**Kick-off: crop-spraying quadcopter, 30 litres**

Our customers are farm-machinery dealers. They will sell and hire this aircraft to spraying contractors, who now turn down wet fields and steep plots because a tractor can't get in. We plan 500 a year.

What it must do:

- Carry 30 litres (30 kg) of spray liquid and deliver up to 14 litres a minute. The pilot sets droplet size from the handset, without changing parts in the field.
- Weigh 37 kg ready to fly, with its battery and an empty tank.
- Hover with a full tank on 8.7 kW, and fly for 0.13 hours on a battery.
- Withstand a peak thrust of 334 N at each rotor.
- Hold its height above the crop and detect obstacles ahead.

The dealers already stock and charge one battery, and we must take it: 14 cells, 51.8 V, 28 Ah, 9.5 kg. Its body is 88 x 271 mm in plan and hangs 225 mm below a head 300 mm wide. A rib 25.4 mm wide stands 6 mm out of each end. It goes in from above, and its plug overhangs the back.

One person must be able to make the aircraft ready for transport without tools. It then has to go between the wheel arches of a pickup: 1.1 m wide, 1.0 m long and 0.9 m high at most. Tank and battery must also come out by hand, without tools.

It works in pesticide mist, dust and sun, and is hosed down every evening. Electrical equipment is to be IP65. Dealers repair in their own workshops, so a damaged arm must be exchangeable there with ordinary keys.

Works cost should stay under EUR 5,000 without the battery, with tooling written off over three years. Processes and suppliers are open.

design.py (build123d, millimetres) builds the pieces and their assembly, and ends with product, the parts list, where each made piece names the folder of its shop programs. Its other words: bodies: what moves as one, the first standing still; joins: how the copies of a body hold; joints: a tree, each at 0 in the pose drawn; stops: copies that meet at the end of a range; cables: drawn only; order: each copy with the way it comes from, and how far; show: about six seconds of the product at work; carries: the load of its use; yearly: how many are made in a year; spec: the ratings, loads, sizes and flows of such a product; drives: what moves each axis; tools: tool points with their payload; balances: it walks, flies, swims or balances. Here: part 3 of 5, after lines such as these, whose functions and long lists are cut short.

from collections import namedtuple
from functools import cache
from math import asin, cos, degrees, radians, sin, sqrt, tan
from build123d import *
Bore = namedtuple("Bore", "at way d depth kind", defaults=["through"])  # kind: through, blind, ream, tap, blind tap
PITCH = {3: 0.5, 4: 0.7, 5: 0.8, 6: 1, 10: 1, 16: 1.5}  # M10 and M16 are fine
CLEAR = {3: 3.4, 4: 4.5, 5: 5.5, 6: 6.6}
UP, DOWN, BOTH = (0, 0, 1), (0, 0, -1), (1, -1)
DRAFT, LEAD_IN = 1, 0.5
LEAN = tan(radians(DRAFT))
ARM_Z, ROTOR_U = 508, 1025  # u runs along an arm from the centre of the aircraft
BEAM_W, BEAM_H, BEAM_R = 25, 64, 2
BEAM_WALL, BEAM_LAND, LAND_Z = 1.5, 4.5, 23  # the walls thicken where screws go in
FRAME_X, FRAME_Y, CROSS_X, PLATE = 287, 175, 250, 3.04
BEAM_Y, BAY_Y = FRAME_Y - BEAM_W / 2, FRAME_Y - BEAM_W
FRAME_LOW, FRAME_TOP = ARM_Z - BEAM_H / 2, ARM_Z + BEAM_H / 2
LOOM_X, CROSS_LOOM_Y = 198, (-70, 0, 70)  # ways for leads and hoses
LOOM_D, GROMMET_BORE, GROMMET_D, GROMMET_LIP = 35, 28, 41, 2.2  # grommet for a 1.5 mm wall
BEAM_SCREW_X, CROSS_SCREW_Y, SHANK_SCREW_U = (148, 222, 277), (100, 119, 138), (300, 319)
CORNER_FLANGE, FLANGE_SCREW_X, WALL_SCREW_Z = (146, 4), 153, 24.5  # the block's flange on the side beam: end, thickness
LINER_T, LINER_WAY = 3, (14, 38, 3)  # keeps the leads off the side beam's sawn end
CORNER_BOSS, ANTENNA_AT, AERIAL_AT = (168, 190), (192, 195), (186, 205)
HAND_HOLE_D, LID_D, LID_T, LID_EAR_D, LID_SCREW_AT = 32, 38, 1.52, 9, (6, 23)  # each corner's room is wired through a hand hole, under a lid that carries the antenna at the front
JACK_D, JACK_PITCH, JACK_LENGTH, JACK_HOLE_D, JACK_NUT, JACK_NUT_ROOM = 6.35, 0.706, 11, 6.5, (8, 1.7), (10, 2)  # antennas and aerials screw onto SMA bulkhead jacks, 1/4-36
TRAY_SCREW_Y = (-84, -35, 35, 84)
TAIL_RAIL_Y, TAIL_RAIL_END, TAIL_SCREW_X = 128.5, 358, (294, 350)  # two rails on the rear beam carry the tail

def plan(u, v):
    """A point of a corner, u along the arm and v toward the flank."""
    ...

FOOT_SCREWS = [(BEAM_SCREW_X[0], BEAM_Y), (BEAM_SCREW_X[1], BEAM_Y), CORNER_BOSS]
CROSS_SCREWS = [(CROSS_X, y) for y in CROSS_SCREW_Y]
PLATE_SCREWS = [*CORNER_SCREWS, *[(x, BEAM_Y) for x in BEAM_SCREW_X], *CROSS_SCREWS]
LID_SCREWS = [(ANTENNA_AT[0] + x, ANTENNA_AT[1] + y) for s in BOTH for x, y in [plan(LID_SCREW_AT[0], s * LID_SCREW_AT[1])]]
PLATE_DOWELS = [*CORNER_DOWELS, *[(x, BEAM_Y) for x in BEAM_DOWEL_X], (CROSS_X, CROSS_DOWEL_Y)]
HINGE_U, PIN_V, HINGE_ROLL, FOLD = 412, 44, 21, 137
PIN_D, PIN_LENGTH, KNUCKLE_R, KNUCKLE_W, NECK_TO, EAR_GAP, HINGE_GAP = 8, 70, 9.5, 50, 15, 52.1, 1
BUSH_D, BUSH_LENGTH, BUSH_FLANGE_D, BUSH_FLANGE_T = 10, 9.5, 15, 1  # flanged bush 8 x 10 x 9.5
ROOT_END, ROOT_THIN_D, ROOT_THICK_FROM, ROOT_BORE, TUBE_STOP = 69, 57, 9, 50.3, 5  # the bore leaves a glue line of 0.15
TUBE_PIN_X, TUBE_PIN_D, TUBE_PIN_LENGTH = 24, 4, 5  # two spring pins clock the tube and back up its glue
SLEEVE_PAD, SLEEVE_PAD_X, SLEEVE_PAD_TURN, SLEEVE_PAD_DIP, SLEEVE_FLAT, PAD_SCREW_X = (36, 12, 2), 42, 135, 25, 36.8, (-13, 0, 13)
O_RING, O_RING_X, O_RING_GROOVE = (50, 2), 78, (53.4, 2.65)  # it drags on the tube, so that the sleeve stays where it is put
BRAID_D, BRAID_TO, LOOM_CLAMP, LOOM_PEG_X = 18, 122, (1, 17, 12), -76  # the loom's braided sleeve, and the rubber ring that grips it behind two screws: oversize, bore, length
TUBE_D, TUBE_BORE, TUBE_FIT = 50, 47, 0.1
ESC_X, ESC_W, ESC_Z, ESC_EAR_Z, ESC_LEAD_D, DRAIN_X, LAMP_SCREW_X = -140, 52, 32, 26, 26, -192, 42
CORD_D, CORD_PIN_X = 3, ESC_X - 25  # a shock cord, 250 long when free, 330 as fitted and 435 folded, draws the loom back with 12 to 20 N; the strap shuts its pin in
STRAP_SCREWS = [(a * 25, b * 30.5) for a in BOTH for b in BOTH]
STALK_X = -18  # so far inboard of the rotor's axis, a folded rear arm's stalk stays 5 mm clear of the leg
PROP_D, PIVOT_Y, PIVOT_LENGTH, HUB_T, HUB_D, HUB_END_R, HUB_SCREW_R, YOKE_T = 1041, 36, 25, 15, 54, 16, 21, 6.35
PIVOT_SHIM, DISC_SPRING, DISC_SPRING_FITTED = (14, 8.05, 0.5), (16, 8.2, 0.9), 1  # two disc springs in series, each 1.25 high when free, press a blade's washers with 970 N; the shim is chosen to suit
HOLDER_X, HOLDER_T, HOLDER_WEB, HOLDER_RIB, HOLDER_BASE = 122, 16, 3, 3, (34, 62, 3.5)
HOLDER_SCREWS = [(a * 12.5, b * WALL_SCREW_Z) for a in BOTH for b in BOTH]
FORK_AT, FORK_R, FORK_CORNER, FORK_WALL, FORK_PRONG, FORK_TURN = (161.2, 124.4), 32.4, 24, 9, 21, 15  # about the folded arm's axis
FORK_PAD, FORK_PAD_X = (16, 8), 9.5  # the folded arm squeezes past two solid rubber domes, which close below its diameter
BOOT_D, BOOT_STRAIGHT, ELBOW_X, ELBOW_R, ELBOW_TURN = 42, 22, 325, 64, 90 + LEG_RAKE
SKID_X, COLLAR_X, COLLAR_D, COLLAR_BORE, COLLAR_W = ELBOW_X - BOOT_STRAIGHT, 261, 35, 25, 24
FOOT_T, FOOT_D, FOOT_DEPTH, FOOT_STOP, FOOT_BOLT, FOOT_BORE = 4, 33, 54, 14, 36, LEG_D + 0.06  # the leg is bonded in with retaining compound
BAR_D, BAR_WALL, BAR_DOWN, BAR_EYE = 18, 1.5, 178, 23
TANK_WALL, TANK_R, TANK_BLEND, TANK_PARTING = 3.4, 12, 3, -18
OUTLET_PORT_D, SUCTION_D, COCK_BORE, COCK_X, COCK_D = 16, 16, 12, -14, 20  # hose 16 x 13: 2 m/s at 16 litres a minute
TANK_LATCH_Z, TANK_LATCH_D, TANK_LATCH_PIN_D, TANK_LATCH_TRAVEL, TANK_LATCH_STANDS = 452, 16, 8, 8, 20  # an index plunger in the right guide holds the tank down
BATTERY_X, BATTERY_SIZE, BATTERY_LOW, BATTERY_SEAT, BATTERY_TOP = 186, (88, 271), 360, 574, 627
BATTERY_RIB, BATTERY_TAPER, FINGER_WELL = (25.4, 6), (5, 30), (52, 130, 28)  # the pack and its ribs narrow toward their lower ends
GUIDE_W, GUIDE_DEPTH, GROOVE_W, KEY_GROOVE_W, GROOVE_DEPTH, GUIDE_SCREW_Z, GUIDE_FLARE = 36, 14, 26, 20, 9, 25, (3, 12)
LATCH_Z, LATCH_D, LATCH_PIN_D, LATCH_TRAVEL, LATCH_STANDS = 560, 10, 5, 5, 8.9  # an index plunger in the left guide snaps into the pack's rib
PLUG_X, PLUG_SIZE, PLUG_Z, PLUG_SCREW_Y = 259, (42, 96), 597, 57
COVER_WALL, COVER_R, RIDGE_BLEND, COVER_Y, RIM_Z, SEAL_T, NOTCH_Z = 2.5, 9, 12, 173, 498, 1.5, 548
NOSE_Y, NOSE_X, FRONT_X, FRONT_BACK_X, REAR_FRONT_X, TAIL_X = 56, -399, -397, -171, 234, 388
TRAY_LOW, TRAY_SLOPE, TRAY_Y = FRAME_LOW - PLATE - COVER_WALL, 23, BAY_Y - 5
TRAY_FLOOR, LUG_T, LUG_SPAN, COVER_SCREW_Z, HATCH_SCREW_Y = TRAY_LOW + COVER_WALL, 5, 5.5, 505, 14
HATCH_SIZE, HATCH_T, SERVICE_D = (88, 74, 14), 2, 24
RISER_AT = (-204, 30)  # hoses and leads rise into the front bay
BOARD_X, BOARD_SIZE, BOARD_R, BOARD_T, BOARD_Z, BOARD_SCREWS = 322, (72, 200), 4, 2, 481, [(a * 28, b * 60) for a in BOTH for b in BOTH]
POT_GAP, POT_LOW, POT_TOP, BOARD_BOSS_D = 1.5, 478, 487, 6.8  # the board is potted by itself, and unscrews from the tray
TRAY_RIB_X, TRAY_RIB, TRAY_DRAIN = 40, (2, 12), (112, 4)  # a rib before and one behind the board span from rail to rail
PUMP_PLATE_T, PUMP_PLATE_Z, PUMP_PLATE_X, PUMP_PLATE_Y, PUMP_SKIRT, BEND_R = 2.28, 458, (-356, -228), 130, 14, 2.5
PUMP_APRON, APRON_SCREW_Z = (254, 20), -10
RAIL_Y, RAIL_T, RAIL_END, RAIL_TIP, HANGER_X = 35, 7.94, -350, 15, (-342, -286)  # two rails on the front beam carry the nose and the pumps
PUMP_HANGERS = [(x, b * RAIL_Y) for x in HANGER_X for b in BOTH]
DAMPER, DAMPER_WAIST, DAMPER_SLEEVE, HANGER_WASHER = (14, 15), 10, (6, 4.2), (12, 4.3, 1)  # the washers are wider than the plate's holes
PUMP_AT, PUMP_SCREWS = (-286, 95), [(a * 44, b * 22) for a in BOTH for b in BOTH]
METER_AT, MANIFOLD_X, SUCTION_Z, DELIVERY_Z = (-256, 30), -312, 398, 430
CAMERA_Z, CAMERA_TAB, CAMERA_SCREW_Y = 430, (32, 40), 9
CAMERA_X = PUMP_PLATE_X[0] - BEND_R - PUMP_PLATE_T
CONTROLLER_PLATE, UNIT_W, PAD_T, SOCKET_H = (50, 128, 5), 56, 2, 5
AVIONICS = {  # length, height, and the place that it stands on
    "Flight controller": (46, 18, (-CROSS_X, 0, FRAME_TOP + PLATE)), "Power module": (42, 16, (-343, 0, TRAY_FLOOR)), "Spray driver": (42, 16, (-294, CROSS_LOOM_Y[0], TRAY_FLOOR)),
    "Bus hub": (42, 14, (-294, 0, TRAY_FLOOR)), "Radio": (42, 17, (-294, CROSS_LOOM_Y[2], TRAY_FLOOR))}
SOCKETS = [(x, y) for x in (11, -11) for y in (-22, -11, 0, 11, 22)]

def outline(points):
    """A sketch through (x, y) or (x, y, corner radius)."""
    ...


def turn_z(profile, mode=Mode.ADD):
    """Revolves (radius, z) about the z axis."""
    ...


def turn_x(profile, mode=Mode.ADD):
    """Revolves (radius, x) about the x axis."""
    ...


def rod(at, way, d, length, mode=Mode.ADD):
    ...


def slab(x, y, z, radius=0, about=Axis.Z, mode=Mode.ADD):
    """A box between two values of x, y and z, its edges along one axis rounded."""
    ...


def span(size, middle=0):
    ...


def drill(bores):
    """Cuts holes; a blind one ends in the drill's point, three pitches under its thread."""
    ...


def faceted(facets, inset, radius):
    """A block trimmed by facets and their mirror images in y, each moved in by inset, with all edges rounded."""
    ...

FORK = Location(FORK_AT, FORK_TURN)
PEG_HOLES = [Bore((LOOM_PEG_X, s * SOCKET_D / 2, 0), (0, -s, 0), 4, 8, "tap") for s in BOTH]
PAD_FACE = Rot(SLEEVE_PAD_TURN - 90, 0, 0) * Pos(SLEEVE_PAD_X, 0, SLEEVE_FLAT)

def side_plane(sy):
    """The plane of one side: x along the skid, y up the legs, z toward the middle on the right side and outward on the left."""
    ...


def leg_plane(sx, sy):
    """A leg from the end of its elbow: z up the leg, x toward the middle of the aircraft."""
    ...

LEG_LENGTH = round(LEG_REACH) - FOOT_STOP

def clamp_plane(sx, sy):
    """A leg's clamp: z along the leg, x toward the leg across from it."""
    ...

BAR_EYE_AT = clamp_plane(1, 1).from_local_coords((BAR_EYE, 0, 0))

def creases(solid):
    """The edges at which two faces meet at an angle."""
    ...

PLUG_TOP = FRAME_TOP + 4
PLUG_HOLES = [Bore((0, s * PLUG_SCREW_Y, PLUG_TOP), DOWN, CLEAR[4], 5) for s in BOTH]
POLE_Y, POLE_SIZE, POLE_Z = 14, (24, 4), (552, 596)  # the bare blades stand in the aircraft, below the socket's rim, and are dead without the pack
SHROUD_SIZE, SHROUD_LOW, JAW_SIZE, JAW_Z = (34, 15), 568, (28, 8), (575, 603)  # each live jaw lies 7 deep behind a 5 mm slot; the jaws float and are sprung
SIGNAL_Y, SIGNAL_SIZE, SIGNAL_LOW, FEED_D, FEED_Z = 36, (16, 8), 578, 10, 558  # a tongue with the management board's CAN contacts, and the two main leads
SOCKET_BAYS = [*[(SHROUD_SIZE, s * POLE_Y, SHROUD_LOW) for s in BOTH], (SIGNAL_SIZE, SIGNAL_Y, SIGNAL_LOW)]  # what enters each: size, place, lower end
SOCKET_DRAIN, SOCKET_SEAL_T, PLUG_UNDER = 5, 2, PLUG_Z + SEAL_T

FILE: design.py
RIB_Y = BATTERY_SIZE[1] / 2 + BATTERY_RIB[1]


def tapered(x, y, low, high, radius):
    """An upright block whose lower end narrows."""
    less, length = BATTERY_TAPER
    with BuildPart() as block:
        slab(x, y, (low + length, high), radius)
        with BuildSketch(Plane.XY.offset(low + length)), Locations((sum(x) / 2, sum(y) / 2)):
            RectangleRounded(x[1] - x[0], y[1] - y[0], radius)
        with BuildSketch(Plane.XY.offset(low)), Locations((sum(x) / 2, sum(y) / 2)):
            RectangleRounded(x[1] - x[0] - 2 * less, y[1] - y[0] - 2 * less, radius)
        loft()
    return block.part


def shroud(size, y, low):
    """It hangs from the pack's plug, and its bevelled end finds the socket's bay."""
    with BuildPart() as block:
        slab(span(size[0], PLUG_X), span(size[1], y), (low, PLUG_UNDER))
        chamfer(block.edges().group_by(Axis.Z)[0], size[1] / 5)
    return block.part


def make_battery():
    """Its head rests on the guides; the plug that overhangs it meets the socket as it drops in, and the ramp of its rib pushes the latch back."""
    long, wide = BATTERY_SIZE
    x, bar_x = span(long, BATTERY_X), BATTERY_X - 6
    with BuildPart() as part:
        add(tapered(x, span(wide), BATTERY_LOW, BATTERY_SEAT, 8))
        add(tapered(span(BATTERY_RIB[0], BATTERY_X), span(2 * RIB_Y), BATTERY_LOW + BATTERY_TAPER[1], BATTERY_SEAT, 1.5))
        slab((x[0] + 3, x[1] + 1), span(2 * BAY_Y), (BATTERY_SEAT, BATTERY_TOP), 9)
        chamfer(part.edges().group_by(Axis.Z)[-1], 3)
        add(split(extrude(Pos(BATTERY_X + 2, 0, 588) * seam(long - 2, 2 * BAY_Y), 1.5, mode=Mode.PRIVATE), Plane.YZ.offset(x[1] - 5), Keep.BOTTOM, mode=Mode.PRIVATE), mode=Mode.SUBTRACT)
        slab((x[1] - 5, PLUG_X + PLUG_SIZE[0] / 2), span(PLUG_SIZE[1] + 6), (PLUG_UNDER, BATTERY_TOP - 2), 10)
        add([shroud(*bay) for bay in SOCKET_BAYS])
        slab(span(FINGER_WELL[0], bar_x), span(FINGER_WELL[1]), (BATTERY_TOP - FINGER_WELL[2], BATTERY_TOP), 8, mode=Mode.SUBTRACT)
        for s in BOTH:
            slab(span(JAW_SIZE[0], PLUG_X), span(JAW_SIZE[1], s * POLE_Y), JAW_Z, mode=Mode.SUBTRACT)
            slab(span(POLE_SIZE[0] + 2, PLUG_X), span(POLE_SIZE[1] + 1, s * POLE_Y), (SHROUD_LOW, JAW_Z[0]), mode=Mode.SUBTRACT)
            slab(span(40, BATTERY_X + 2), span(12, s * BAY_Y), (597, 610), 3, Axis.Y, Mode.SUBTRACT)
            slab(span(22, bar_x), span(18, s * 80), (BATTERY_TOP - 1, BATTERY_TOP + 10), 4)
            for end in BOTH:
                slab(span(17, BATTERY_X + end * 28), span(30, s * 108), (BATTERY_LOW - 11, BATTERY_LOW), 3)
            with Locations([(BATTERY_X + s * long / 2, y, 472) for y in range(-96, 97, 16)]):
                Box(4, 7, 156, mode=Mode.SUBTRACT)
        slab(span(22, bar_x), span(178), (BATTERY_TOP + 8, BATTERY_TOP + 14), 2, Axis.Y)
        rod((BATTERY_X, -RIB_Y, LATCH_Z), (0, 1, 0), LATCH_PIN_D + 0.3, LATCH_TRAVEL + 0.5, Mode.SUBTRACT)
    return part.part


def seam(long, wide):
    """The groove between two halves of a case."""
    with BuildSketch() as groove:
        Rectangle(long + 2, wide + 2)
        RectangleRounded(long - 2, wide - 2, 8, mode=Mode.SUBTRACT)
    return groove.sketch


def make_battery_blade():
    """It stands in the aircraft's socket."""
    with BuildPart() as part:
        slab(span(POLE_SIZE[0]), span(POLE_SIZE[1]), POLE_Z)
        chamfer(part.edges().group_by(Axis.Z)[-1], 1)
    return part.part


def make_socket_jaw():
    """It lies in the pack's shroud."""
    with BuildPart() as part:
        slab(span(JAW_SIZE[0]), span(JAW_SIZE[1]), JAW_Z)
        slab(span(JAW_SIZE[0]), span(POLE_SIZE[1] + 0.06), (JAW_Z[0], POLE_Z[1] + 1), mode=Mode.SUBTRACT)
    return part.part


def make_battery_socket():
    """Each pole has a bay of its own, whose floor falls to a drain toward the battery's well."""
    front = -PLUG_SIZE[0] / 2
    with BuildPart() as part:
        slab(span(PLUG_SIZE[0]), span(PLUG_SIZE[1]), (FRAME_TOP, PLUG_Z), 5)
        slab(span(BEAM_W, CROSS_X - PLUG_X), span(2 * PLUG_SCREW_Y + 14), (FRAME_TOP, PLUG_TOP), 4)
        for (long, wide), y, low in SOCKET_BAYS:
            wall = long / 2 + 1
            bay = [(wall, PLUG_Z), (wall, low - 2), (front, low - SOCKET_DRAIN), (front, low), (-wall, low), (-wall, PLUG_Z)]
            extrude(Plane.XZ.offset(-y) * outline(bay), wide / 2 + 1, both=True, mode=Mode.SUBTRACT)
        for s in BOTH:
            slab(span(POLE_SIZE[0]), span(POLE_SIZE[1], s * POLE_Y), POLE_Z, mode=Mode.SUBTRACT)
            rod((POLE_SIZE[0] / 2, s * POLE_Y, FEED_Z), (1, 0, 0), FEED_D + 0.4, PLUG_SIZE[0] / 2, Mode.SUBTRACT)
        drill([bore._replace(at=Vector(bore.at) + (CROSS_X - PLUG_X, 0, 0)) for bore in PLUG_HOLES])
    return part.part


def make_socket_seal():
    """The pack squeezes it round each bay."""
    with BuildPart() as part:
        with BuildSketch():
            RectangleRounded(*PLUG_SIZE, 5)
            for (long, wide), y, _ in SOCKET_BAYS:
                with Locations((0, y)):
                    Rectangle(long + 2, wide + 2, mode=Mode.SUBTRACT)
        extrude(amount=SOCKET_SEAL_T)
    return part.part


BOARD_TOP = BOARD_Z + BOARD_T
CAPACITOR_AT, CAPACITOR_D, DIODE_AT, LAMP_AT = (-22, 40), 12.5, (22, 0), (-24, 0)
Socket = namedtuple("Socket", "size pitch hole_d at")  # width, length and height, to which a plug adds as much again; two pins along y, plus toward the board's middle
FEED_SOCKET = Socket((22, 52, 20), 2 * POLE_Y, 9.5, [(-4, 0)])
MOTOR_SOCKET = Socket((12, 25, 16), 13, 4.5, [(a * 12, b * 83.5) for a in BOTH for b in (-1, 1)])
BRANCH_SOCKET = Socket((10, 16, 12), 7, 3.3, [(24, b * 44) for b in (-1, 1)])  # for the spray, then for the avionics
FUSE_HOLDER = Socket((10, 24, 15), 9.2, 3.3, [(24, b * 19) for b in (-1, 1)])
FUSE_BODY, FUSE_BLADE, FUSE_SUNK = (5.1, 19.1, 12.3), (0.65, 5.2, 6.5), 4  # blade fuse ISO 8820-3, form C
MOTOR_FUSE = Socket((11, 26, 7), 20, 4.5, [(a * 8, b * 48.5) for a in BOTH for b in (-1, 1)])  # one in the plus feed of each motor
BOARD_SOCKETS, PIN_END = (FEED_SOCKET, MOTOR_SOCKET, BRANCH_SOCKET, FUSE_HOLDER, MOTOR_FUSE), BOARD_T + 1


def socket_places(socket):
    return [Location(at, 180 * (at[1] > 0)) for at in socket.at]


def poles(socket, n):
    """Plus and minus of the n-th socket of a kind."""
    return [tuple((socket_places(socket)[n] * Pos(0, s * socket.pitch / 2)).position)[:2] for s in BOTH]


def socket_pins(socket):
    return [Solid.make_cylinder(socket.hole_d / 2 - 0.1, PIN_END, Plane((0, s * socket.pitch / 2, 0), z_dir=DOWN)) for s in BOTH]


def keyed(size, less=0):
    """A connector's outline; it is bevelled at its minus end."""
    x, y, bevel = size[0] / 2 - less, size[1] / 2 - less, size[0] / 4
    return outline([(x, y, 1), (-x, y, 1), (-x, bevel - y), (bevel - x, -y), (x - bevel, -y), (x, bevel - y)])


def board_socket(socket):
    high = socket.size[2]
    with BuildPart() as part:
        extrude(keyed(socket.size), high)
        extrude(Pos(0, 0, high) * keyed(socket.size, 1.2), -high / 2, mode=Mode.SUBTRACT)
        add(socket_pins(socket))
    return part.part


def board_plug(socket):
    """Its contacts are crimped to the leads, and pushed in once these are drawn through the frame."""
    wide, long, high = socket.size
    with BuildPart() as part:
        extrude(Pos(0, 0, high) * keyed(socket.size), high)
        extrude(Pos(0, 0, high) * keyed(socket.size, 1.25), 0.5 - high / 2)
        with Locations([(s * wide / 2, 0, high * z) for s in BOTH for z in (1.3, 1.5, 1.7)]):
            Box(1.2, long / 2, high / 10, mode=Mode.SUBTRACT)
    return part.part


def make_blade_fuse():
    """Its body stands on z = 0."""
    with BuildPart() as part:
        slab(span(FUSE_BODY[0]), span(FUSE_BODY[1]), (0, FUSE_BODY[2]), 1)
        with Locations([(0, s * FUSE_HOLDER.pitch / 2) for s in BOTH]):
            Box(*FUSE_BLADE, align=(Align.CENTER, Align.CENTER, Align.MAX))
    return part.part


def make_fuse_holder():
    wide, long, high = FUSE_HOLDER.size
    with BuildPart() as part:
        slab(span(wide), span(long), (0, high), 2)
        add(Pos(0, 0, high - FUSE_SUNK) * make_blade_fuse(), mode=Mode.SUBTRACT)
        add(socket_pins(FUSE_HOLDER))
    return part.part


def make_fuse_cap():
    wide, long, high = FUSE_HOLDER.size
    ceiling = high - FUSE_SUNK + FUSE_BODY[2] + 1
    with BuildPart() as part:
        slab(span(wide + 2.3), span(long + 2.3), (high - 6, ceiling + 1.5), 3.15)
        slab(span(wide - 0.7), span(long - 0.7), (high - 6, ceiling), 1.65, mode=Mode.SUBTRACT)
    return part.part


def make_motor_fuse():
    """Its case is closed, and the potting seals its foot."""
    wide, long, high = MOTOR_FUSE.size
    with BuildPart() as part:
        slab(span(wide), span(long), (0, high), 2)
        add(socket_pins(MOTOR_FUSE))
    return part.part


def make_power_board():
    with BuildPart() as part:
        with BuildSketch():
            RectangleRounded(*BOARD_SIZE, BOARD_R)
            with Locations(BOARD_SCREWS):
                Circle(1.6, mode=Mode.SUBTRACT)
            for socket in BOARD_SOCKETS:
                with Locations([at for n in range(len(socket.at)) for at in poles(socket, n)]):
                    Circle(socket.hole_d / 2, mode=Mode.SUBTRACT)
        extrude(amount=BOARD_T)
    return part.part


def board_bosses():
    return [Solid.make_cone(BOARD_BOSS_D / 2, BOARD_BOSS_D / 2 - LEAN * (BOARD_Z - TRAY_FLOOR), BOARD_Z - TRAY_FLOOR, Plane((BOARD_X + x, y, TRAY_FLOOR))) for x, y in BOARD_SCREWS]


def make_potting():
    """Clear polyurethane, cast round the board in a silicone mould."""
    low, top = POT_LOW - BOARD_Z, POT_TOP - BOARD_Z
    with BuildPart() as part:
        slab(*[span(size + 2 * POT_GAP) for size in BOARD_SIZE], (low, top), BOARD_R + POT_GAP)
        slab(*[span(size) for size in BOARD_SIZE], (0, BOARD_T), BOARD_R, mode=Mode.SUBTRACT)
        for socket in BOARD_SOCKETS:
            body = make_fuse_holder() if socket is FUSE_HOLDER else make_motor_fuse() if socket is MOTOR_FUSE else board_socket(socket)
            add([Pos(0, 0, BOARD_T) * place * body for place in socket_places(socket)], mode=Mode.SUBTRACT)
        for s in BOTH:
            rod((CAPACITOR_AT[0], s * CAPACITOR_AT[1], -2), UP, CAPACITOR_D + 1, top + 2, Mode.SUBTRACT)
        for at in BOARD_SCREWS:
            rod((*at, low), UP, BOARD_BOSS_D + 1.2, top - low, Mode.SUBTRACT)
        for x, y in (DIODE_AT, LAMP_AT):
            slab(span(12, x), span(10, y), (0, top - 1), mode=Mode.SUBTRACT)
    return part.part


# ---------------------------------------------------------------- covers and trays

FRONT_PLAN = [((FRONT_X, 0), (-1, 0)), ((FRONT_X, 116), (-57, 87)), ((0, COVER_Y), (0, 1))]
REAR_PLAN = [((TAIL_X, 0), (1, 0)), ((TAIL_X, 140), (33, 26)), ((0, COVER_Y), (0, 1))]
FRONT_ROOF = [((0, COVER_Y, 576), (0, 44, 113)), ((0, 0, 624), UP), ((FRONT_X, 0, 553), (-67, 0, 91)), ((-310, COVER_Y, 574), (-51, 37, 95))]
FRONT_RIDGE = [((0, 0, 648), UP), ((0, 42, 648), (0, 32, 13)), ((0, NOSE_Y, RIM_Z), (0, 1, LEAN)), ((-300, 0, 648), (-56, 0, 99)), ((NOSE_X, 0, RIM_Z), (-1, 0, LEAN))]
REAR_ROOF = [((0, 0, 597), UP), ((TAIL_X, 0, 581), (16, 0, 46))]


def upright(walls_in_plan, lean):
    """Walls that stand on the rim and lean in by the draft."""
    return [((*at, RIM_Z), (*tuple(Vector(*out).normalized())[:2], lean)) for at, out in walls_in_plan]


def open_ends(front):
    """Facets that close a form beyond its rim and beyond its end toward the tank, where it is cut off."""
    return [((0, 0, 440), DOWN), ((0, 0, 0), (1 if front else -1, 0, 0))]


@cache
def cover_form(front, inset):
    with BuildPart() as part:
        add(faceted([*upright(FRONT_PLAN if front else REAR_PLAN, LEAN), *(FRONT_ROOF if front else REAR_ROOF), *open_ends(front)], inset, COVER_R))
        if front:
            add(faceted([*FRONT_RIDGE, *open_ends(front)], inset, COVER_R + 3))
            slab((NOSE_X - 10, FRONT_BACK_X + 10), span(400), (RIM_Z - 10, 700), mode=Mode.INTERSECT)
            fillet([edge for edge in creases(part.part) if edge.center().Z > RIM_Z and edge.center().X < FRONT_BACK_X], RIDGE_BLEND + inset)
        end = Plane((FRONT_BACK_X, 0, RIM_Z), z_dir=(1, 0, LEAN)) if front else Plane((REAR_FRONT_X, 0, RIM_Z), z_dir=(-1, 0, LEAN))
        split(bisect_by=end.offset(-inset), keep=Keep.BOTTOM)
    return part.part


def cover_notches(front):
    """Room for the frame, and for the battery's plug; they widen toward the rim by the draft."""
    s = -1 if front else 1
    sides = [(TRAY_Y, 200), (-200, -TRAY_Y)] if front else [span(400)]
    rooms = [((s * 100, s * (FRAME_X + 2)), y, NOTCH_Z) for y in sides] + ([] if front else [((100, PLUG_X + PLUG_SIZE[0] / 2 + 2), span(PLUG_SIZE[1] + 9), PLUG_Z + 2)])
    return [extrude(Pos(0, 0, top) * outline([(x[0], y[0]), (x[1], y[0]), (x[1], y[1]), (x[0], y[1])]), RIM_Z - 5 - top, taper=-DRAFT, mode=Mode.PRIVATE) for x, y, top in rooms]


def wall_point(at, out):
    """A screw's seat on a cover's wall, above a point of its rim."""
    out = Vector(*out).normalized()
    return Plane(Vector(*at, COVER_SCREW_Z) - out * LEAN * (COVER_SCREW_Z - RIM_Z), z_dir=out + Vector(0, 0, LEAN))


def cover_seats(front):
    """The two seats under the hatch, then the two on the cheeks."""
    s, x, ((x0, y0), (a, b)), back = (-1, NOSE_X, FRONT_PLAN[1], 0.8) if front else (1, TAIL_X, REAR_PLAN[1], 0.5)
    return [*[wall_point((x, sy * HATCH_SCREW_Y), (s, 0)) for sy in BOTH], *[wall_point((x0 - s * b * back, sy * (y0 + s * a * back)), (a, sy * b)) for sy in BOTH]]


def hatch_plane(front):
    s, x = (-1, NOSE_X) if front else (1, TAIL_X)
    return Plane((x, 0, RIM_Z), x_dir=(0, s, 0), z_dir=(s, 0, LEAN))


def cover_holes(front):
    hatch = hatch_plane(front)
    return [*[Bore(seat.origin, -seat.z_dir, CLEAR[3], COVER_WALL + 1) for seat in cover_seats(front)], Bore(hatch.from_local_coords((0, 42, 0)), -hatch.z_dir, SERVICE_D, COVER_WALL + 1)]


def cover_blank(front):
    with BuildPart() as part:
        add(cover_form(front, 0))
        add(cover_form(front, COVER_WALL), mode=Mode.SUBTRACT)
        split(bisect_by=Plane.XY.offset(RIM_Z), keep=Keep.TOP)
        add(cover_notches(front), mode=Mode.SUBTRACT)
    return part.part


def cover(front):
    with BuildPart() as part:
        add(cover_blank(front))
        drill(cover_holes(front))
    return part.part


def make_front_cover():
    return cover(True)


def make_rear_cover():
    return cover(False)


def hatch_blank():
    width, height, radius = HATCH_SIZE
    with BuildSketch() as blank:
        add(outline([(-width / 2, 0, 1), (width / 2, 0, 1), (width / 2, height, radius), (-width / 2, height, radius)]))
        with Locations([(s * HATCH_SCREW_Y, COVER_SCREW_Z - RIM_Z) for s in BOTH]):
            Circle(CLEAR[3] / 2, mode=Mode.SUBTRACT)
    return blank.sketch


def make_hatch():
    """It closes the service opening in the nose and in the tail."""
    with BuildPart() as part:
        extrude(hatch_blank(), HATCH_T)
    return part.part


TRAY_RIM = RIM_Z - SEAL_T


@cache
def tray_form(front, inset):
    walls_in_plan = FRONT_PLAN if front else REAR_PLAN
    slopes = [((*at, TRAY_LOW + TRAY_SLOPE - 2), (*tuple(Vector(*out).normalized())[:2], -1.1)) for at, out in walls_in_plan]
    with BuildPart() as part:
        add(faceted([*upright(walls_in_plan, -LEAN), *slopes, ((0, 0, TRAY_LOW), DOWN), ((0, 0, 560), UP), open_ends(front)[1]], inset, COVER_R))
        if front:
            add(faceted([*upright([((NOSE_X, 0), (-1, 0)), ((0, NOSE_Y), (0, 1))], -LEAN), ((NOSE_X, 0, TRAY_LOW + TRAY_SLOPE - 2), (-1, 0, -1.1)), ((0, 0, TRAY_LOW), DOWN), ((0, 0, 560), UP), ((FRONT_X + 70, 0, 0), (1, 0, 0))], inset, COVER_R + 3))
        end = Plane((FRONT_BACK_X, 0, RIM_Z), z_dir=(1, 0, -LEAN)) if front else Plane((REAR_FRONT_X - 30, 0, RIM_Z), z_dir=(-1, 0, -LEAN))
        split(bisect_by=end.offset(-inset), keep=Keep.BOTTOM)
    return part.part


def tray_notches(front):
    s = -1 if front else 1
    boxes = [(sorted((s * 100, s * (FRAME_X + 2))), y, (440, 560)) for y in ((TRAY_Y, 200), (-200, -TRAY_Y))]
    return boxes if front else [*boxes, ((100, REAR_FRONT_X), span(400), (440, 560))]


def tray_holes(front):
    """Holes for the inserts of the cover's screws, which the mould can't form."""
    return [Bore(seat.origin - seat.z_dir * COVER_WALL, -seat.z_dir, 4, LUG_T + 1.5) for seat in cover_seats(front)]


def strip(x0, x1, half):
    return outline([(x0, -half), (x1, -half), (x1, half), (x0, half)])


def lug_places(front):
    """On the rim, where a lug's face meets the inside of the cover; x looks outward."""
    faces = [(seat.origin - seat.z_dir * (COVER_WALL + 0.03), seat.z_dir) for seat in cover_seats(front)]
    return [Plane((at.X, at.Y, TRAY_RIM), x_dir=(out.X, out.Y, 0), z_dir=UP).location * Pos(LEAN * (at.Z - TRAY_RIM), 0) for at, out in faces]


def lug_pockets(front):
    return [extrude(lug * Pos(0, 0, -2) * strip(2.2 - LUG_T, -0.3, LUG_SPAN - 2.2), -20, taper=-DRAFT, mode=Mode.PRIVATE) for lug in lug_places(front)]


def tray_blank(front):
    s = -1 if front else 1
    with BuildPart() as part:
        add(tray_form(front, 0))
        add(tray_form(front, COVER_WALL), mode=Mode.SUBTRACT)
        split(bisect_by=Plane.XY.offset(TRAY_RIM), keep=Keep.BOTTOM)
        for box in tray_notches(front):
            slab(*box, mode=Mode.SUBTRACT)
        for lug in lug_places(front):
            extrude(lug * strip(-LUG_T, 0, LUG_SPAN), COVER_SCREW_Z + 6 - TRAY_RIM, taper=DRAFT)
            add(extrude(lug * strip(-LUG_T, 1, LUG_SPAN), -16, taper=-DRAFT, mode=Mode.PRIVATE) & tray_form(front, 1))
        add(lug_pockets(front), mode=Mode.SUBTRACT)
        for x, y in CROSS_SCREWS:
            for b in BOTH:
                rod((s * x, b * y, TRAY_LOW), UP, 9, COVER_WALL, Mode.SUBTRACT)
        for y in TRAY_SCREW_Y:
            add(Solid.make_cone(5.5, 5.2, PLATE, Plane((s * CROSS_X, y, TRAY_FLOOR))))
            add(Solid.make_cone(CLEAR[4] / 2, CLEAR[4] / 2 + 0.1, FRAME_LOW - TRAY_LOW, Plane((s * CROSS_X, y, TRAY_LOW))), mode=Mode.SUBTRACT)
        if front:
            for b in BOTH:
                rod((RISER_AT[0], b * RISER_AT[1], TRAY_LOW), UP, LOOM_D, COVER_WALL, Mode.SUBTRACT)
                rod((RISER_AT[0], b * RISER_AT[1], TRAY_LOW + BEAM_WALL), UP, GROMMET_D + 2, COVER_WALL, Mode.SUBTRACT)
            for at in PUMP_HANGERS:
                rod((*at, TRAY_LOW), UP, CLEAR[4], COVER_WALL, Mode.SUBTRACT)
        else:
            for b in BOTH:
                extrude(Pos(BOARD_X + b * TRAY_RIB_X, 0, TRAY_FLOOR) * strip(*span(TRAY_RIB[0]), TAIL_RAIL_Y - RAIL_T / 2 - 1), TRAY_RIB[1], taper=DRAFT)
                extrude(Pos(BOARD_X, b * POLE_Y, TRAY_FLOOR) * strip(-TRAY_RIB_X, TRAY_RIB_X, TRAY_RIB[0] / 2), POT_LOW - TRAY_FLOOR, taper=DRAFT)
                rod((BOARD_X, b * TRAY_DRAIN[0], TRAY_LOW), UP, TRAY_DRAIN[1], COVER_WALL, Mode.SUBTRACT)
                for x in TAIL_SCREW_X:
                    rod((x, b * TAIL_RAIL_Y, TRAY_LOW), UP, CLEAR[4], COVER_WALL, Mode.SUBTRACT)
            add(board_bosses())
            for x, y in BOARD_SCREWS:
                add(Solid.make_cone(1.1, 1.2, BOARD_Z - TRAY_FLOOR, Plane((BOARD_X + x, y, TRAY_FLOOR))), mode=Mode.SUBTRACT)
    return part.part


def tray(front):
    with BuildPart() as part:
        add(tray_blank(front))
        drill(tray_holes(front))
    return part.part


def make_front_tray():
    return tray(True)


def make_rear_tray():
    return tray(False)


def rim_seal(front):
    with BuildPart() as part:
        add(tray_form(front, 0))
        add(tray_form(front, COVER_WALL), mode=Mode.SUBTRACT)
        slab((-500, -FRAME_X - 2) if front else (FRAME_X + 2, 500), span(400), (TRAY_RIM, RIM_Z + 0.5), mode=Mode.INTERSECT)
    return part.part


def make_front_seal():
    return rim_seal(True)


def make_rear_seal():
    return rim_seal(False)


# ---------------------------------------------------------------- pump module, camera, avionics and aerials

RAIL_ROOT = -CROSS_X - BEAM_W / 2
RAIL_HOLES = [*[Bore((RAIL_ROOT, ARM_Z + s * WALL_SCREW_Z, RAIL_T / 2), (-1, 0, 0), 4, 12, "blind tap") for s in BOTH], *[Bore((x, TRAY_FLOOR, RAIL_T / 2), (0, 1, 0), 4, 7, "blind tap") for x in HANGER_X]]


def rail_blank():
    """A bracket, as high as the beam at its root; its y is the aircraft's z."""
    with BuildSketch() as blank:
        add(outline([(RAIL_ROOT, TRAY_FLOOR, 1), (RAIL_ROOT, FRAME_TOP - 2, 1), (RAIL_ROOT - 18, FRAME_TOP - 2, 3), (RAIL_END, TRAY_FLOOR + RAIL_TIP, 3), (RAIL_END, TRAY_FLOOR, 1)]))
        with Locations((RAIL_ROOT - 20, ARM_Z)):
            Circle(13, mode=Mode.SUBTRACT)
        with Locations((RAIL_ROOT - 49, TRAY_FLOOR + 19)):
            Circle(10, mode=Mode.SUBTRACT)
    return blank.sketch


def make_nose_rail():
    with BuildPart() as part:
        extrude(rail_blank(), RAIL_T)
        drill(RAIL_HOLES)
    return part.part


TAIL_RAIL_HOLES = [*[Bore((-RAIL_ROOT, ARM_Z + s * WALL_SCREW_Z, RAIL_T / 2), (1, 0, 0), 4, 12, "blind tap") for s in BOTH], *[Bore((x, TRAY_FLOOR, RAIL_T / 2), (0, 1, 0), 4, 9, "blind tap") for x in TAIL_SCREW_X]]


def tail_rail_blank():
    """Like the nose's, and notched for the corner's lower plate."""
    root, notch_x, notch_z = -RAIL_ROOT, 20.5 - RAIL_ROOT, FRAME_LOW + 0.5
    with BuildSketch() as blank:
        add(outline([(root, notch_z, 1), (root, FRAME_TOP - 2, 1), (root + 18, FRAME_TOP - 2, 3), (TAIL_RAIL_END, TRAY_FLOOR + RAIL_TIP, 3), (TAIL_RAIL_END, TRAY_FLOOR, 1), (notch_x, TRAY_FLOOR, 1), (notch_x, notch_z, 1)]))
        with Locations((root + 21, ARM_Z)):
            Circle(13, mode=Mode.SUBTRACT)
        with Locations((root + 52, TRAY_FLOOR + 19)):
            Circle(11, mode=Mode.SUBTRACT)
    return blank.sketch


def make_tail_rail():
    with BuildPart() as part:
        extrude(tail_rail_blank(), RAIL_T)
        drill(TAIL_RAIL_HOLES)
    return part.part


def controller_plate_blank():
    with BuildSketch() as blank:
        RectangleRounded(*CONTROLLER_PLATE)
        with Locations([(0, s * PLUG_SCREW_Y) for s in BOTH]):
            Circle(CLEAR[4] / 2, mode=Mode.SUBTRACT)
    return blank.sketch


def make_controller_plate():
    """It ties the inertial unit to the frame itself."""
    with BuildPart() as part:
        extrude(controller_plate_blank(), PLATE)
    return part.part


DAMPER_TOP = TRAY_LOW - HANGER_WASHER[2]
DAMPER_LOW = DAMPER_TOP - DAMPER[1]


def make_pump_damper():
    """The pump plate sits in its groove."""
    outside, waist, bore = DAMPER[0] / 2, DAMPER_WAIST / 2, DAMPER_SLEEVE[0] / 2
    with BuildPart() as part:
        turn_z([(bore, DAMPER_LOW), (outside, DAMPER_LOW, 1), (outside, PUMP_PLATE_Z), (waist, PUMP_PLATE_Z), (waist, PUMP_PLATE_Z + PUMP_PLATE_T), (outside, PUMP_PLATE_Z + PUMP_PLATE_T), (outside, DAMPER_TOP, 1), (bore, DAMPER_TOP)])
    return part.part


METER_SCREWS = [(METER_AT[0] + a * 16, b * METER_AT[1]) for a in BOTH for b in BOTH]
MANIFOLD_SCREWS = [(MANIFOLD_X + a * 9, 0) for a in BOTH]
APRON_SCREWS = [(s * y, z) for y, z in ((CAMERA_SCREW_Y, CAMERA_Z - PUMP_PLATE_Z), (PUMP_AT[1], APRON_SCREW_Z)) for s in BOTH]  # for the camera, then for the pumps

def pump_plate_floor():
    """The part that stays flat, between the bends."""
    with BuildSketch() as floor:
        with Locations((sum(PUMP_PLATE_X) / 2, 0)):
            Rectangle(PUMP_PLATE_X[1] - PUMP_PLATE_X[0], 2 * PUMP_PLATE_Y)
        with Locations(PUMP_HANGERS):
            Circle(DAMPER_WAIST / 2, mode=Mode.SUBTRACT)
        with Locations([*METER_SCREWS, *MANIFOLD_SCREWS, *[(PUMP_AT[0] + x, s * PUMP_AT[1] + y) for x, y in PUMP_SCREWS for s in BOTH]]):
            Circle(CLEAR[3] / 2, mode=Mode.SUBTRACT)
    return floor.sketch


def flange_section(drop):
    """A bend that leaves the plate's edge along x and turns down."""
    with BuildSketch() as section:
        with Locations((0, -BEND_R)):
            Circle(BEND_R + PUMP_PLATE_T)
            Circle(BEND_R, mode=Mode.SUBTRACT)
            Rectangle(20, 20, align=Align.MIN, mode=Mode.INTERSECT)
        add(outline([(BEND_R, -BEND_R), (BEND_R + PUMP_PLATE_T, -BEND_R), (BEND_R + PUMP_PLATE_T, -drop), (BEND_R, -drop)]))
    return section.sketch


def make_pump_plate():
    with BuildPart() as part:
        extrude(pump_plate_floor(), PUMP_PLATE_T)
        for s in BOTH:
            extrude(Plane((sum(PUMP_PLATE_X) / 2, s * PUMP_PLATE_Y, 0), x_dir=(0, s, 0), z_dir=(s, 0, 0)) * flange_section(PUMP_SKIRT), (PUMP_PLATE_X[1] - PUMP_PLATE_X[0]) / 2, both=True)
        for wide, drop in (PUMP_APRON, CAMERA_TAB):
            extrude(Plane((PUMP_PLATE_X[0], 0, 0), x_dir=(-1, 0, 0), z_dir=(0, 1, 0)) * flange_section(drop), wide / 2, both=True)
        drill([Bore((CAMERA_X, *at), (1, 0, 0), CLEAR[3], PUMP_PLATE_T + 1) for at in APRON_SCREWS])
    return part.part


PUMP_NOSE = CAMERA_X + PUMP_PLATE_T - PUMP_AT[0]
PUMP_THREADS = [*[Bore((*at, 0), DOWN, 3, 7, "tap") for at in PUMP_SCREWS], Bore((PUMP_NOSE, 0, APRON_SCREW_Z), (1, 0, 0), 3, 7, "tap")]
METER_THREADS = [Bore((a * 16, 0, 0), DOWN, 3, 7, "tap") for a in BOTH]
MANIFOLD_THREADS = [Bore((a * 9, 0, 0), DOWN, 3, 7, "tap") for a in BOTH]
CAMERA_THREADS = [Bore((0, s * CAMERA_SCREW_Y, 0), (-1, 0, 0), 3, 7, "tap") for s in BOTH]


def make_pump():
    """A brushless diaphragm pump that hangs by its feet; its ports go through, and those not used are plugged."""
    with BuildPart() as part:
        slab(span(100), span(54), (-10, 0), 6)
        slab((PUMP_NOSE, -48), span(18), span(10, APRON_SCREW_Z), 2, Axis.X)
        slab((-50, 50), span(50), (-58, -10), 9, Axis.X)
        slab((-46, 48), span(56), (-62, -54), 5)
        slab((-46, 0), span(44), (-82, -58), 4)
        slab((-2, 46), span(48), (-78, -58), 6)
        slab((-66, -48), span(36), (-71, -41), 5, Axis.X)
        for x, z, d in ((MANIFOLD_X - PUMP_AT[0], SUCTION_Z, 17), (METER_AT[0] - PUMP_AT[0], DELIVERY_Z, 15)):
            rod((x, -33, z - PUMP_PLATE_Z), (0, 1, 0), d, 66)
        for s in BOTH:
            for x in ((-38, -20), (-12, 6)):
                slab(x, span(10, s * 25), (-44, -22), 4, Axis.Y, Mode.SUBTRACT)
        drill(PUMP_THREADS)
    return part.part


def make_flow_meter():
    """One inlet from the pump, two outlets toward the arms."""
    z = DELIVERY_Z - PUMP_PLATE_Z
    with BuildPart() as part:
        slab(span(42), span(12), (-9, 0), 3)
        slab(span(34), span(28), (z - 16, -8), 7, Axis.Y)
        rod((0, -19, z), (0, 1, 0), 13, 38)
        for y in (-6.5, 6.5):
            rod((16, y, z), (1, 0, 0), 12, 8)
        drill(METER_THREADS)
    return part.part


def make_suction_tee():
    """With a strainer in its bowl."""
    z = SUCTION_Z - PUMP_PLATE_Z
    with BuildPart() as part:
        slab(span(28), span(12), (z, 0), 3)
        rod((0, -26, z), (0, 1, 0), 18, 52)
        rod((-16, 0, z), (1, 0, 0), 24, 28)
        rod((10, 0, z), (1, 0, 0), SUCTION_D + 5, 14)
        drill(MANIFOLD_THREADS)
    return part.part


CAMERA_EYES = (-34, 0, 34)


def make_camera():
    with BuildPart() as part:
        slab((-28, 0), span(102), span(37), 18, Axis.X)
        fillet(part.edges().group_by(Axis.X)[0], 4)
        for y in CAMERA_EYES:
            rod((-27, y, 0), (-1, 0, 0), 25, 4)
            rod((-31, y, 0), (1, 0, 0), 18, 3, Mode.SUBTRACT)
        drill(CAMERA_THREADS)
    return part.part


def make_camera_window():
    with BuildPart() as part:
        turn_x([(0, 0), (8.95, 0), (8.95, -2), (6, -3.2), (0, -3.8)])
    return part.part


def cased_unit(name):
    """A sealed case with two rows of keyed sockets on its lid."""
    long, high, _ = AVIONICS[name]
    with BuildPart() as part:
        slab(span(long), span(UNIT_W), (0, high), 3)
        chamfer(part.edges().group_by(Axis.Z)[-1], 1)
        with Locations([(x, y, high + SOCKET_H / 2) for x, y in SOCKETS]):
            Box(9, 9, SOCKET_H)
            with Locations((5, 0, 0)):
                Box(2, 3, SOCKET_H)
    return part.part


def make_flight_controller():
    return cased_unit("Flight controller")


def make_power_module():
    return cased_unit("Power module")


def make_spray_driver():
    return cased_unit("Spray driver")


def make_bus_hub():
    return cased_unit("Bus hub")


def make_radio():
    return cased_unit("Radio")


def make_damping_pad():
    with BuildPart() as part:
        slab(span(34), span(50), (0, PAD_T), 3)
    return part.part


def jack_room(way):
    """The foot of an antenna, from its axis outward: a thread for the jack and a recess for its nut."""
    return [(0, way * JACK_LENGTH), (JACK_D / 2, way * JACK_LENGTH), (JACK_D / 2, way * JACK_NUT_ROOM[1]), (JACK_NUT_ROOM[0] / 2, way * JACK_NUT_ROOM[1]), (JACK_NUT_ROOM[0] / 2, 0)]


def make_antenna():
    with BuildPart() as part:
        turn_z([*jack_room(1), (17, 0), (17, 7.5), (14, 12.5), (13.5, 28.5), (11.5, 31.5), (11.5, 71.5, 2), (0, 71.5)])
    return part.part


def make_whip_aerial():
    with BuildPart() as part:
        turn_z([*jack_room(-1), (6.5, 0), (6.5, -3), (4.5, -5), (4.5, -22), (3.5, -26), (2.2, -135, 1.5), (0, -135)])
    return part.part


JACK_TAIL = 9


def make_coax_jack():
    """Its hexagon bears on the panel at z = 0; it is sold with its lead and plug."""
    with BuildPart() as part:
        with BuildSketch():
            RegularPolygon(JACK_NUT[0] / 2, 6, major_radius=False)
        extrude(amount=-2)
        turn_z([(0, -JACK_TAIL), (2, -JACK_TAIL), (2, 0), (JACK_D / 2, 0), (JACK_D / 2, JACK_LENGTH - 0.4), (JACK_D / 2 - 0.4, JACK_LENGTH), (0, JACK_LENGTH)])
    return part.part


# ---------------------------------------------------------------- standard parts

@cache
def screw(kind, d, length):
    head_d, head_h, key = {"ISO7380": (1.9 * d, 0.55 * d, 0.625 * d), "ISO4762": (1.5 * d + 1, d, 0.5 * d + 1), "TAPPING": (5.5, 2.4, 2)}[kind]
    crown = [(head_d / 2, 0.9 * head_h), (0.45 * head_d, head_h)] if kind == "ISO4762" else [(head_d / 2, 0.15 * head_h), (0.4 * head_d, 0.62 * head_h), (0.22 * head_d, head_h)]
    tip = [(0.1 * d, -length), (d / 2, 0.8 * d - length)] if kind == "TAPPING" else [(0.38 * d, -length), (d / 2, 0.12 * d - length)]
    with BuildPart() as part:
        turn_z([(0, -length), *tip, (d / 2, 0), (head_d / 2, 0), *crown, (0, head_h)])
        with BuildSketch(Plane.XY.offset(head_h)):
            RegularPolygon(key / 2, 6, major_radius=False)
        extrude(amount=-0.55 * head_h, mode=Mode.SUBTRACT)
    return part.part


def nut(d, flats, height, collar=0):
    with BuildPart() as part:
        with BuildSketch():
            RegularPolygon(flats / 2, 6, major_radius=False)
        extrude(amount=height)
        if collar:
            rod((0, 0, height), UP, 0.92 * flats, collar)
        Hole(d / 2)
    return part.part


def shoulder_screw(length):
    """ISO 7379, 8 mm shoulder with M6; the origin is where the shoulder seats."""
    with BuildPart() as part:
        turn_z([(0, -11), (2.4, -11), (3, -10.4), (3, -2.6), (2.29, -2.2), (2.29, 0), (PIN_D / 2 - 0.015, 0), (PIN_D / 2 - 0.015, length), (6.5, length), (6.5, length + 5), (6, length + 5.5), (0, length + 5.5)])
        with BuildSketch(Plane.XY.offset(length + 5.5)):
            RegularPolygon(2, 6, major_radius=False)
        extrude(amount=-3.3, mode=Mode.SUBTRACT)
    return part.part


def spring_pin(d, length):
    """ISO 8752, driven in from z = 0."""
    with BuildPart() as part:
        turn_z([(d / 2 - d / 5, 0), (d / 2 - 0.3, 0), (d / 2, -0.7), (d / 2, 0.7 - length), (d / 2 - 0.3, -length), (d / 2 - d / 5, -length)])
        slab((0, d), span(0.6), (-length, 0), mode=Mode.SUBTRACT)
    return part.part


def make_hinge_bush():
    bore = PIN_D / 2 + 0.015
    with BuildPart() as part:
        turn_z([(bore, BUSH_FLANGE_T - BUSH_LENGTH), (BUSH_D / 2 - 0.3, BUSH_FLANGE_T - BUSH_LENGTH), (BUSH_D / 2, BUSH_FLANGE_T + 0.6 - BUSH_LENGTH), (BUSH_D / 2, 0), (BUSH_FLANGE_D / 2, 0),
                (BUSH_FLANGE_D / 2, BUSH_FLANGE_T), (bore + LEAD_IN, BUSH_FLANGE_T), (bore, BUSH_FLANGE_T - LEAD_IN)])
    return part.part


def make_o_ring():
    with BuildPart() as part:
        Torus(sum(O_RING) / 2, O_RING[1] / 2)
    return part.part


def plunger_body(d, pin_d, length, flats, height):
    """An index plunger; the underside of its hexagon lies on z = 0."""
    with BuildPart() as part:
        with BuildSketch():
            RegularPolygon(flats / 2, 6, major_radius=False)
        extrude(amount=height)
        turn_z([(0, 0), (d / 2, 0), (d / 2, 0.6 * PITCH[d] - length), (d / 2 - 0.6 * PITCH[d], -length), (0, -length)])
        Hole(pin_d / 2 + 0.03)
    return part.part


def plunger_pin(pin_d, tip, low, knob_d, knob_h):
    neck, rim = 0.31 * knob_d, knob_d / 2
    with BuildPart() as part:
        turn_z([(0, tip), (0.4 * pin_d, tip), (pin_d / 2, tip + 0.1 * pin_d), (pin_d / 2, low), (neck, low), (neck, low + 0.53 * knob_h, 3), (rim, low + 0.68 * knob_h, 1), (rim, low + knob_h, 3), (0, low + knob_h)])
    return part.part


def make_latch_body():
    return plunger_body(LATCH_D, LATCH_PIN_D, 17, 13, 6)


def make_latch_pin():
    return plunger_pin(LATCH_PIN_D, -17 - LATCH_TRAVEL, 6.3, 21, 20)


def make_tank_latch_body():
    return plunger_body(TANK_LATCH_D, TANK_LATCH_PIN_D, 26, 19, 8)


def make_tank_latch_pin():
    """Drawn back and turned, it stays back while both hands lift the tank."""
    return plunger_pin(TANK_LATCH_PIN_D, -26 - TANK_LATCH_TRAVEL, 8.3, 31, 29)


def make_disc_spring():
    """DIN 2093, as fitted; its rim stands on z = 0."""
    outside, inside, thick = DISC_SPRING
    with BuildPart() as part:
        turn_z([(outside / 2, 0), (outside / 2, thick), (inside / 2, DISC_SPRING_FITTED), (inside / 2, DISC_SPRING_FITTED - thick)])
    return part.part


def dowel(d, length):
    """ISO 2338, from z = 0 up."""
    with BuildPart() as part:
        rod((0, 0, 0), UP, d, length)
        chamfer(part.edges().filter_by(GeomType.CIRCLE), 0.1 * d)
    return part.part


def make_fork_pad():
    with BuildPart() as part:
        Sphere(FORK_PAD[0] / 2)
        slab(span(FORK_PAD[0]), span(FORK_PAD[0]), (-FORK_PAD[1], 0), mode=Mode.INTERSECT)
    return part.part


def make_grommet():
    """The wall reaches from z = 0 down."""
    lip = [(GROMMET_BORE / 2, GROMMET_LIP), (GROMMET_D / 2 - 1, GROMMET_LIP), (GROMMET_D / 2, 1), (GROMMET_D / 2, 0), (LOOM_D / 2, 0)]
    with BuildPart() as part:
        turn_z([*lip, *[(r, -BEAM_WALL - z) for r, z in lip[::-1]]])
    return part.part


def insert(d, length):
    with BuildPart() as part:
        turn_z([(d / 2, 0), (d / 2 + 0.5, 0), (d / 2 + 0.5, -length), (d / 2, -length)])
    return part.part


# ---------------------------------------------------------------- where everything stands

Arm = namedtuple("Arm", "name sx sy hand hinge head")  # hand: 1 where the rotor turns left and the arm folds toward its own +y


def arm(name, sx, sy, azimuth):
    axis, hand, roll = Pos(0, 0, ARM_Z) * Rot(0, 0, azimuth), sx * sy, -sx * HINGE_ROLL
    return Arm(name, sx, sy, hand, axis * Pos(HINGE_U, 0, 0) * Rot(roll if hand > 0 else 180 - roll, 0, 0), axis * Pos(ROTOR_U, 0, 0))


ARMS = [arm("front left", -1, -1, 225), arm("front right", -1, 1, 135), arm("rear left", 1, -1, 315), arm("rear right", 1, 1, 45)]
CORNERS = [(a.sx, a.sy) for a in ARMS]
SIDES, ENDS = (-1, 1), (True, False)


def seat(at, out):
    """The place of a screw or fitting whose head looks along out."""
    return Plane(Vector(at), z_dir=out).location


def quadrant(sx, sy, z):
    return Pos(0, 0, z) * Rot(180 * (sy < 0), 180 * (sx < 0), 0)


def on_heads(*places):
    return [a.head * place for a in ARMS for place in places or [Location()]]


def on_hinges(*places):
    return [a.hinge * place for a in ARMS for place in places or [Location()]]


def on_sleeves(*places):
    """Each sleeve is tight with its pad on the side away from the pin, a little below the level."""
    return [a.head * Pos(HINGE_U - ROTOR_U, 0, 0) * Rot(270 - a.hand * (90 - SLEEVE_PAD_DIP) - SLEEVE_PAD_TURN, 0, 0) * place for a in ARMS for place in places or [Location()]]


def plate_screws(points, up, extra=0):
    return [seat((sx * x, sy * y, ARM_Z + up * (BEAM_H / 2 + PLATE + extra)), (0, 0, up)) for sx, sy in CORNERS for x, y in points]


def elbow_place(sx, sy):
    side, middle = side_plane(sy), radians(90 - ELBOW_TURN / 2)
    return Plane(side.from_local_coords((sx * ELBOW_X, ELBOW_R, 0)), x_dir=side.x_dir * sx * cos(middle) - side.y_dir * sin(middle), z_dir=side.z_dir * sy).location


def skid_place(sy):
    return Plane(side_plane(sy).from_local_coords((-SKID_X, 0, 0)), x_dir=side_plane(sy).z_dir * sy, z_dir=(1, 0, 0)).location


def bar_end_place(sx, sy):
    clamp, inward = clamp_plane(sx, sy), Vector(0, -sy, 0)
    return Plane(clamp.from_local_coords((BAR_EYE, 0, 0)), x_dir=clamp.y_dir.cross(inward), z_dir=inward).location


LEGS = [leg_plane(*c).location for c in CORNERS]
FEET = [leg * Pos(0, 0, LEG_LENGTH + FOOT_STOP) for leg in LEGS]
HOLDERS = [Pos(sx * HOLDER_X, sy * FRAME_Y, ARM_Z) * Rot(180 * (sy < 0), 0, 0) * Rot(0, 180 * (sx * sy < 0), 0) for sx, sy in CORNERS]
PIVOTS = [Rot(0, 0, turn) * Pos(0, PIVOT_Y, 0) for turn in (0, 180)]
LATCH = seat((BATTERY_X, -BAY_Y - LATCH_STANDS, LATCH_Z), (0, -1, 0))
TANK_LATCH = seat((TANK_PARTING, BAY_Y + TANK_LATCH_STANDS, TANK_LATCH_Z), (0, 1, 0))
JACKS = [(seat((-x, sy * y, z), way), panel) for (x, y), z, way, panel in ((ANTENNA_AT, FRAME_TOP + PLATE, UP, LID_T), (AERIAL_AT, FRAME_LOW, DOWN, PLATE)) for sy in SIDES]
STALK = Pos(STALK_X, 0, 0)
BRACKET = Pos(-BAR_EYE_AT.X, 0, BAR_EYE_AT.Z)
PUMP_PLATE_TOP, FOOT_BOLT_R = PUMP_PLATE_Z + PUMP_PLATE_T, FOOT_D / 2 - 0.08
UNDER_SCREWS = [at for at in PLATE_SCREWS if at not in FOOT_SCREWS]
GROMMETS = [  # place, direction, and the copy whose wall it lines
    *[((sx * LOOM_X, sy * FRAME_Y, ARM_Z), (0, sy, 0), f"Side beam-{1 + (sy > 0)}") for sx, sy in CORNERS],
    *[((-LOOM_X, sy * BAY_Y, ARM_Z), (0, -sy, 0), f"Side beam-{1 + (sy > 0)}") for sy in SIDES],
    *[((s * BEAM_W / 2 - CROSS_X, y, ARM_Z), (s, 0, 0), "Cross beam-1") for s in BOTH for y in CROSS_LOOM_Y],
    *[((RISER_AT[0], sy * RISER_AT[1], TRAY_LOW), DOWN, "Front tray-1") for sy in SIDES]]


def guides(x):
    return [Pos(x, sy * BAY_Y, ARM_Z) * Rot(0, 0, 180 * (sy < 0)) for sy in SIDES]


def on_board(socket, z=0):
    return [Pos(BOARD_X, 0, BOARD_TOP + z) * place for place in socket_places(socket)]


def unit_place(name):
    return Pos(*AVIONICS[name][2]) * Pos(0, 0, PAD_T)


PLACES = {
    "Side beam": [Pos(0, sy * BEAM_Y, ARM_Z) * Rot(180 * (sy < 0), 0, 0) for sy in SIDES],
    "Cross beam": [Pos(-CROSS_X, 0, ARM_Z) * Rot(0, 0, 90)],
    "Rear beam": [Pos(CROSS_X, 0, ARM_Z) * Rot(0, 0, 90)],
    "Beam liner": [Plane.YZ.shift_origin((0, sy * BEAM_Y, ARM_Z)).offset(FRAME_X - LINER_T).location for sy in SIDES],
    "Corner block": [quadrant(*c, ARM_Z) for c in CORNERS],
    "Flange screw": [seat((sx * FLANGE_SCREW_X, sy * (FRAME_Y + CORNER_FLANGE[1]), ARM_Z + s * WALL_SCREW_Z), (0, sy, 0)) for sx, sy in CORNERS for s in BOTH],
    "Corner plate": [quadrant(*c, FRAME_TOP + PLATE / 2) for c in CORNERS],
    "Aerial plate": [quadrant(*c, FRAME_LOW - PLATE / 2) for c in CORNERS],
    "Antenna plate": [quadrant(*c, FRAME_TOP + PLATE + LID_T / 2) for c in CORNERS[:2]],
    "Corner lid": [quadrant(*c, FRAME_TOP + PLATE + LID_T / 2) for c in CORNERS[2:]],
    "Lid screw": plate_screws(LID_SCREWS, 1, LID_T),
    "Frame pin": [place for up in BOTH for place in plate_screws(PLATE_DOWELS, up)],
    "Top screw": plate_screws(PLATE_SCREWS, 1),
    "Under screw": plate_screws(UNDER_SCREWS, -1),
    "Tray screw": [seat((*at, TRAY_LOW), DOWN) for at in (*[(sx * CROSS_X, y) for sx in SIDES for y in TRAY_SCREW_Y], *[(x, sy * TAIL_RAIL_Y) for sy in SIDES for x in TAIL_SCREW_X])],
    "Coax jack": [jack for jack, _ in JACKS],
    "Jack nut": [jack * Pos(0, 0, panel) for jack, panel in JACKS],
    "Grommet": [seat(at, out) for at, out, _ in GROMMETS],
    "Foot screw": plate_screws(FOOT_SCREWS, -1, FOOT_T),
    "Shank screw": [place for up in BOTH for place in plate_screws([plan(u, 0) for u in SHANK_SCREW_U], up)],
    "Key guide": guides(TANK_PARTING)[:1],
    "Tank guide": guides(TANK_PARTING)[1:],
    "Latch guide": guides(BATTERY_X)[:1],
    "Battery guide": guides(BATTERY_X)[1:],
    "Latch nut": [LATCH * Pos(0, 0, -LATCH_STANDS)],
    "Latch body": [LATCH],
    "Latch pin": [LATCH],
    "Tank latch nut": [TANK_LATCH * Pos(0, 0, -TANK_LATCH_STANDS)],
    "Tank latch body": [TANK_LATCH],
    "Tank latch pin": [TANK_LATCH],
    "Guide screw": [g * seat((0, GROOVE_DEPTH - GUIDE_DEPTH, s * GUIDE_SCREW_Z), (0, -1, 0)) for x in (TANK_PARTING, BATTERY_X) for g in guides(x) for s in BOTH],
    "Arm holder": HOLDERS,
    "Holder screw": [h * seat((x, HOLDER_BASE[2] - 0.1, z), (0, 1, 0)) for h in HOLDERS for x, z in HOLDER_SCREWS],
    "Fork pad": [h * Plane.YZ.location * FORK * seat((FORK_PAD_X, s * FORK_R, 0), (0, s, 0)) for h in HOLDERS for s in BOTH],
    "Hinge socket": on_hinges(),
    "Loom guide": on_hinges(*[seat((-s * HINGE_GAP, 0, 0), (s, 0, 0)) for s in BOTH]),
    "Loom clamp": on_hinges(Plane((LOOM_PEG_X - 2, 0, 0), x_dir=(0, 1, 0), z_dir=(-1, 0, 0)).location),
    "Loom peg": on_hinges(*[seat(hole.at, -Vector(hole.way)) for hole in PEG_HOLES]),
    "Loom cord": on_heads(),
    "Cord pin": on_heads(seat((CORD_PIN_X, -TUBE_D / 2, 0), (0, 1, 0))),
    "Hinge pin": [a.hinge * Pos(0, PIN_V, 0) * Rot(180 * (a.hand < 0), 0, 0) * Pos(0, 0, -PIN_LENGTH / 2) for a in ARMS],
    "Hinge washer": [a.hinge * Pos(0, PIN_V, 0) * Rot(180 * (a.hand > 0), 0, 0) * Pos(0, 0, PIN_LENGTH / 2) for a in ARMS],
    "Hinge nut": [a.hinge * Pos(0, PIN_V, 0) * Rot(180 * (a.hand > 0), 0, 0) * Pos(0, 0, PIN_LENGTH / 2 + 1.6) for a in ARMS],
    "Arm root": on_hinges(),
    "Hinge bush": on_hinges(*[seat((0, PIN_V, s * KNUCKLE_W / 2), (0, 0, s)) for s in BOTH]),
    "Lock sleeve": on_sleeves(),
    "Sleeve pad": on_sleeves(PAD_FACE),
    "Pad screw": on_sleeves(*[PAD_FACE * Pos(x, 0, SLEEVE_PAD[2]) for x in PAD_SCREW_X]),
    "Sleeve ring": on_hinges(seat((O_RING_X + O_RING_GROOVE[1] / 2, 0, 0), (1, 0, 0))),
    "Tube pin": on_heads(*[seat((HINGE_U + TUBE_PIN_X - ROTOR_U, s * (ROOT_THIN_D / 2 - 0.2), 0), (0, s, 0)) for s in BOTH]),
    "Arm tube": on_heads(),
    "Controller strap": on_heads(Pos(ESC_X, 0, 0)),
    "Speed controller": on_heads(Pos(ESC_X, 0, 0)),
    "Strap screw": on_heads(*[Pos(ESC_X + x, y, ESC_Z) for x, y in STRAP_SCREWS]),
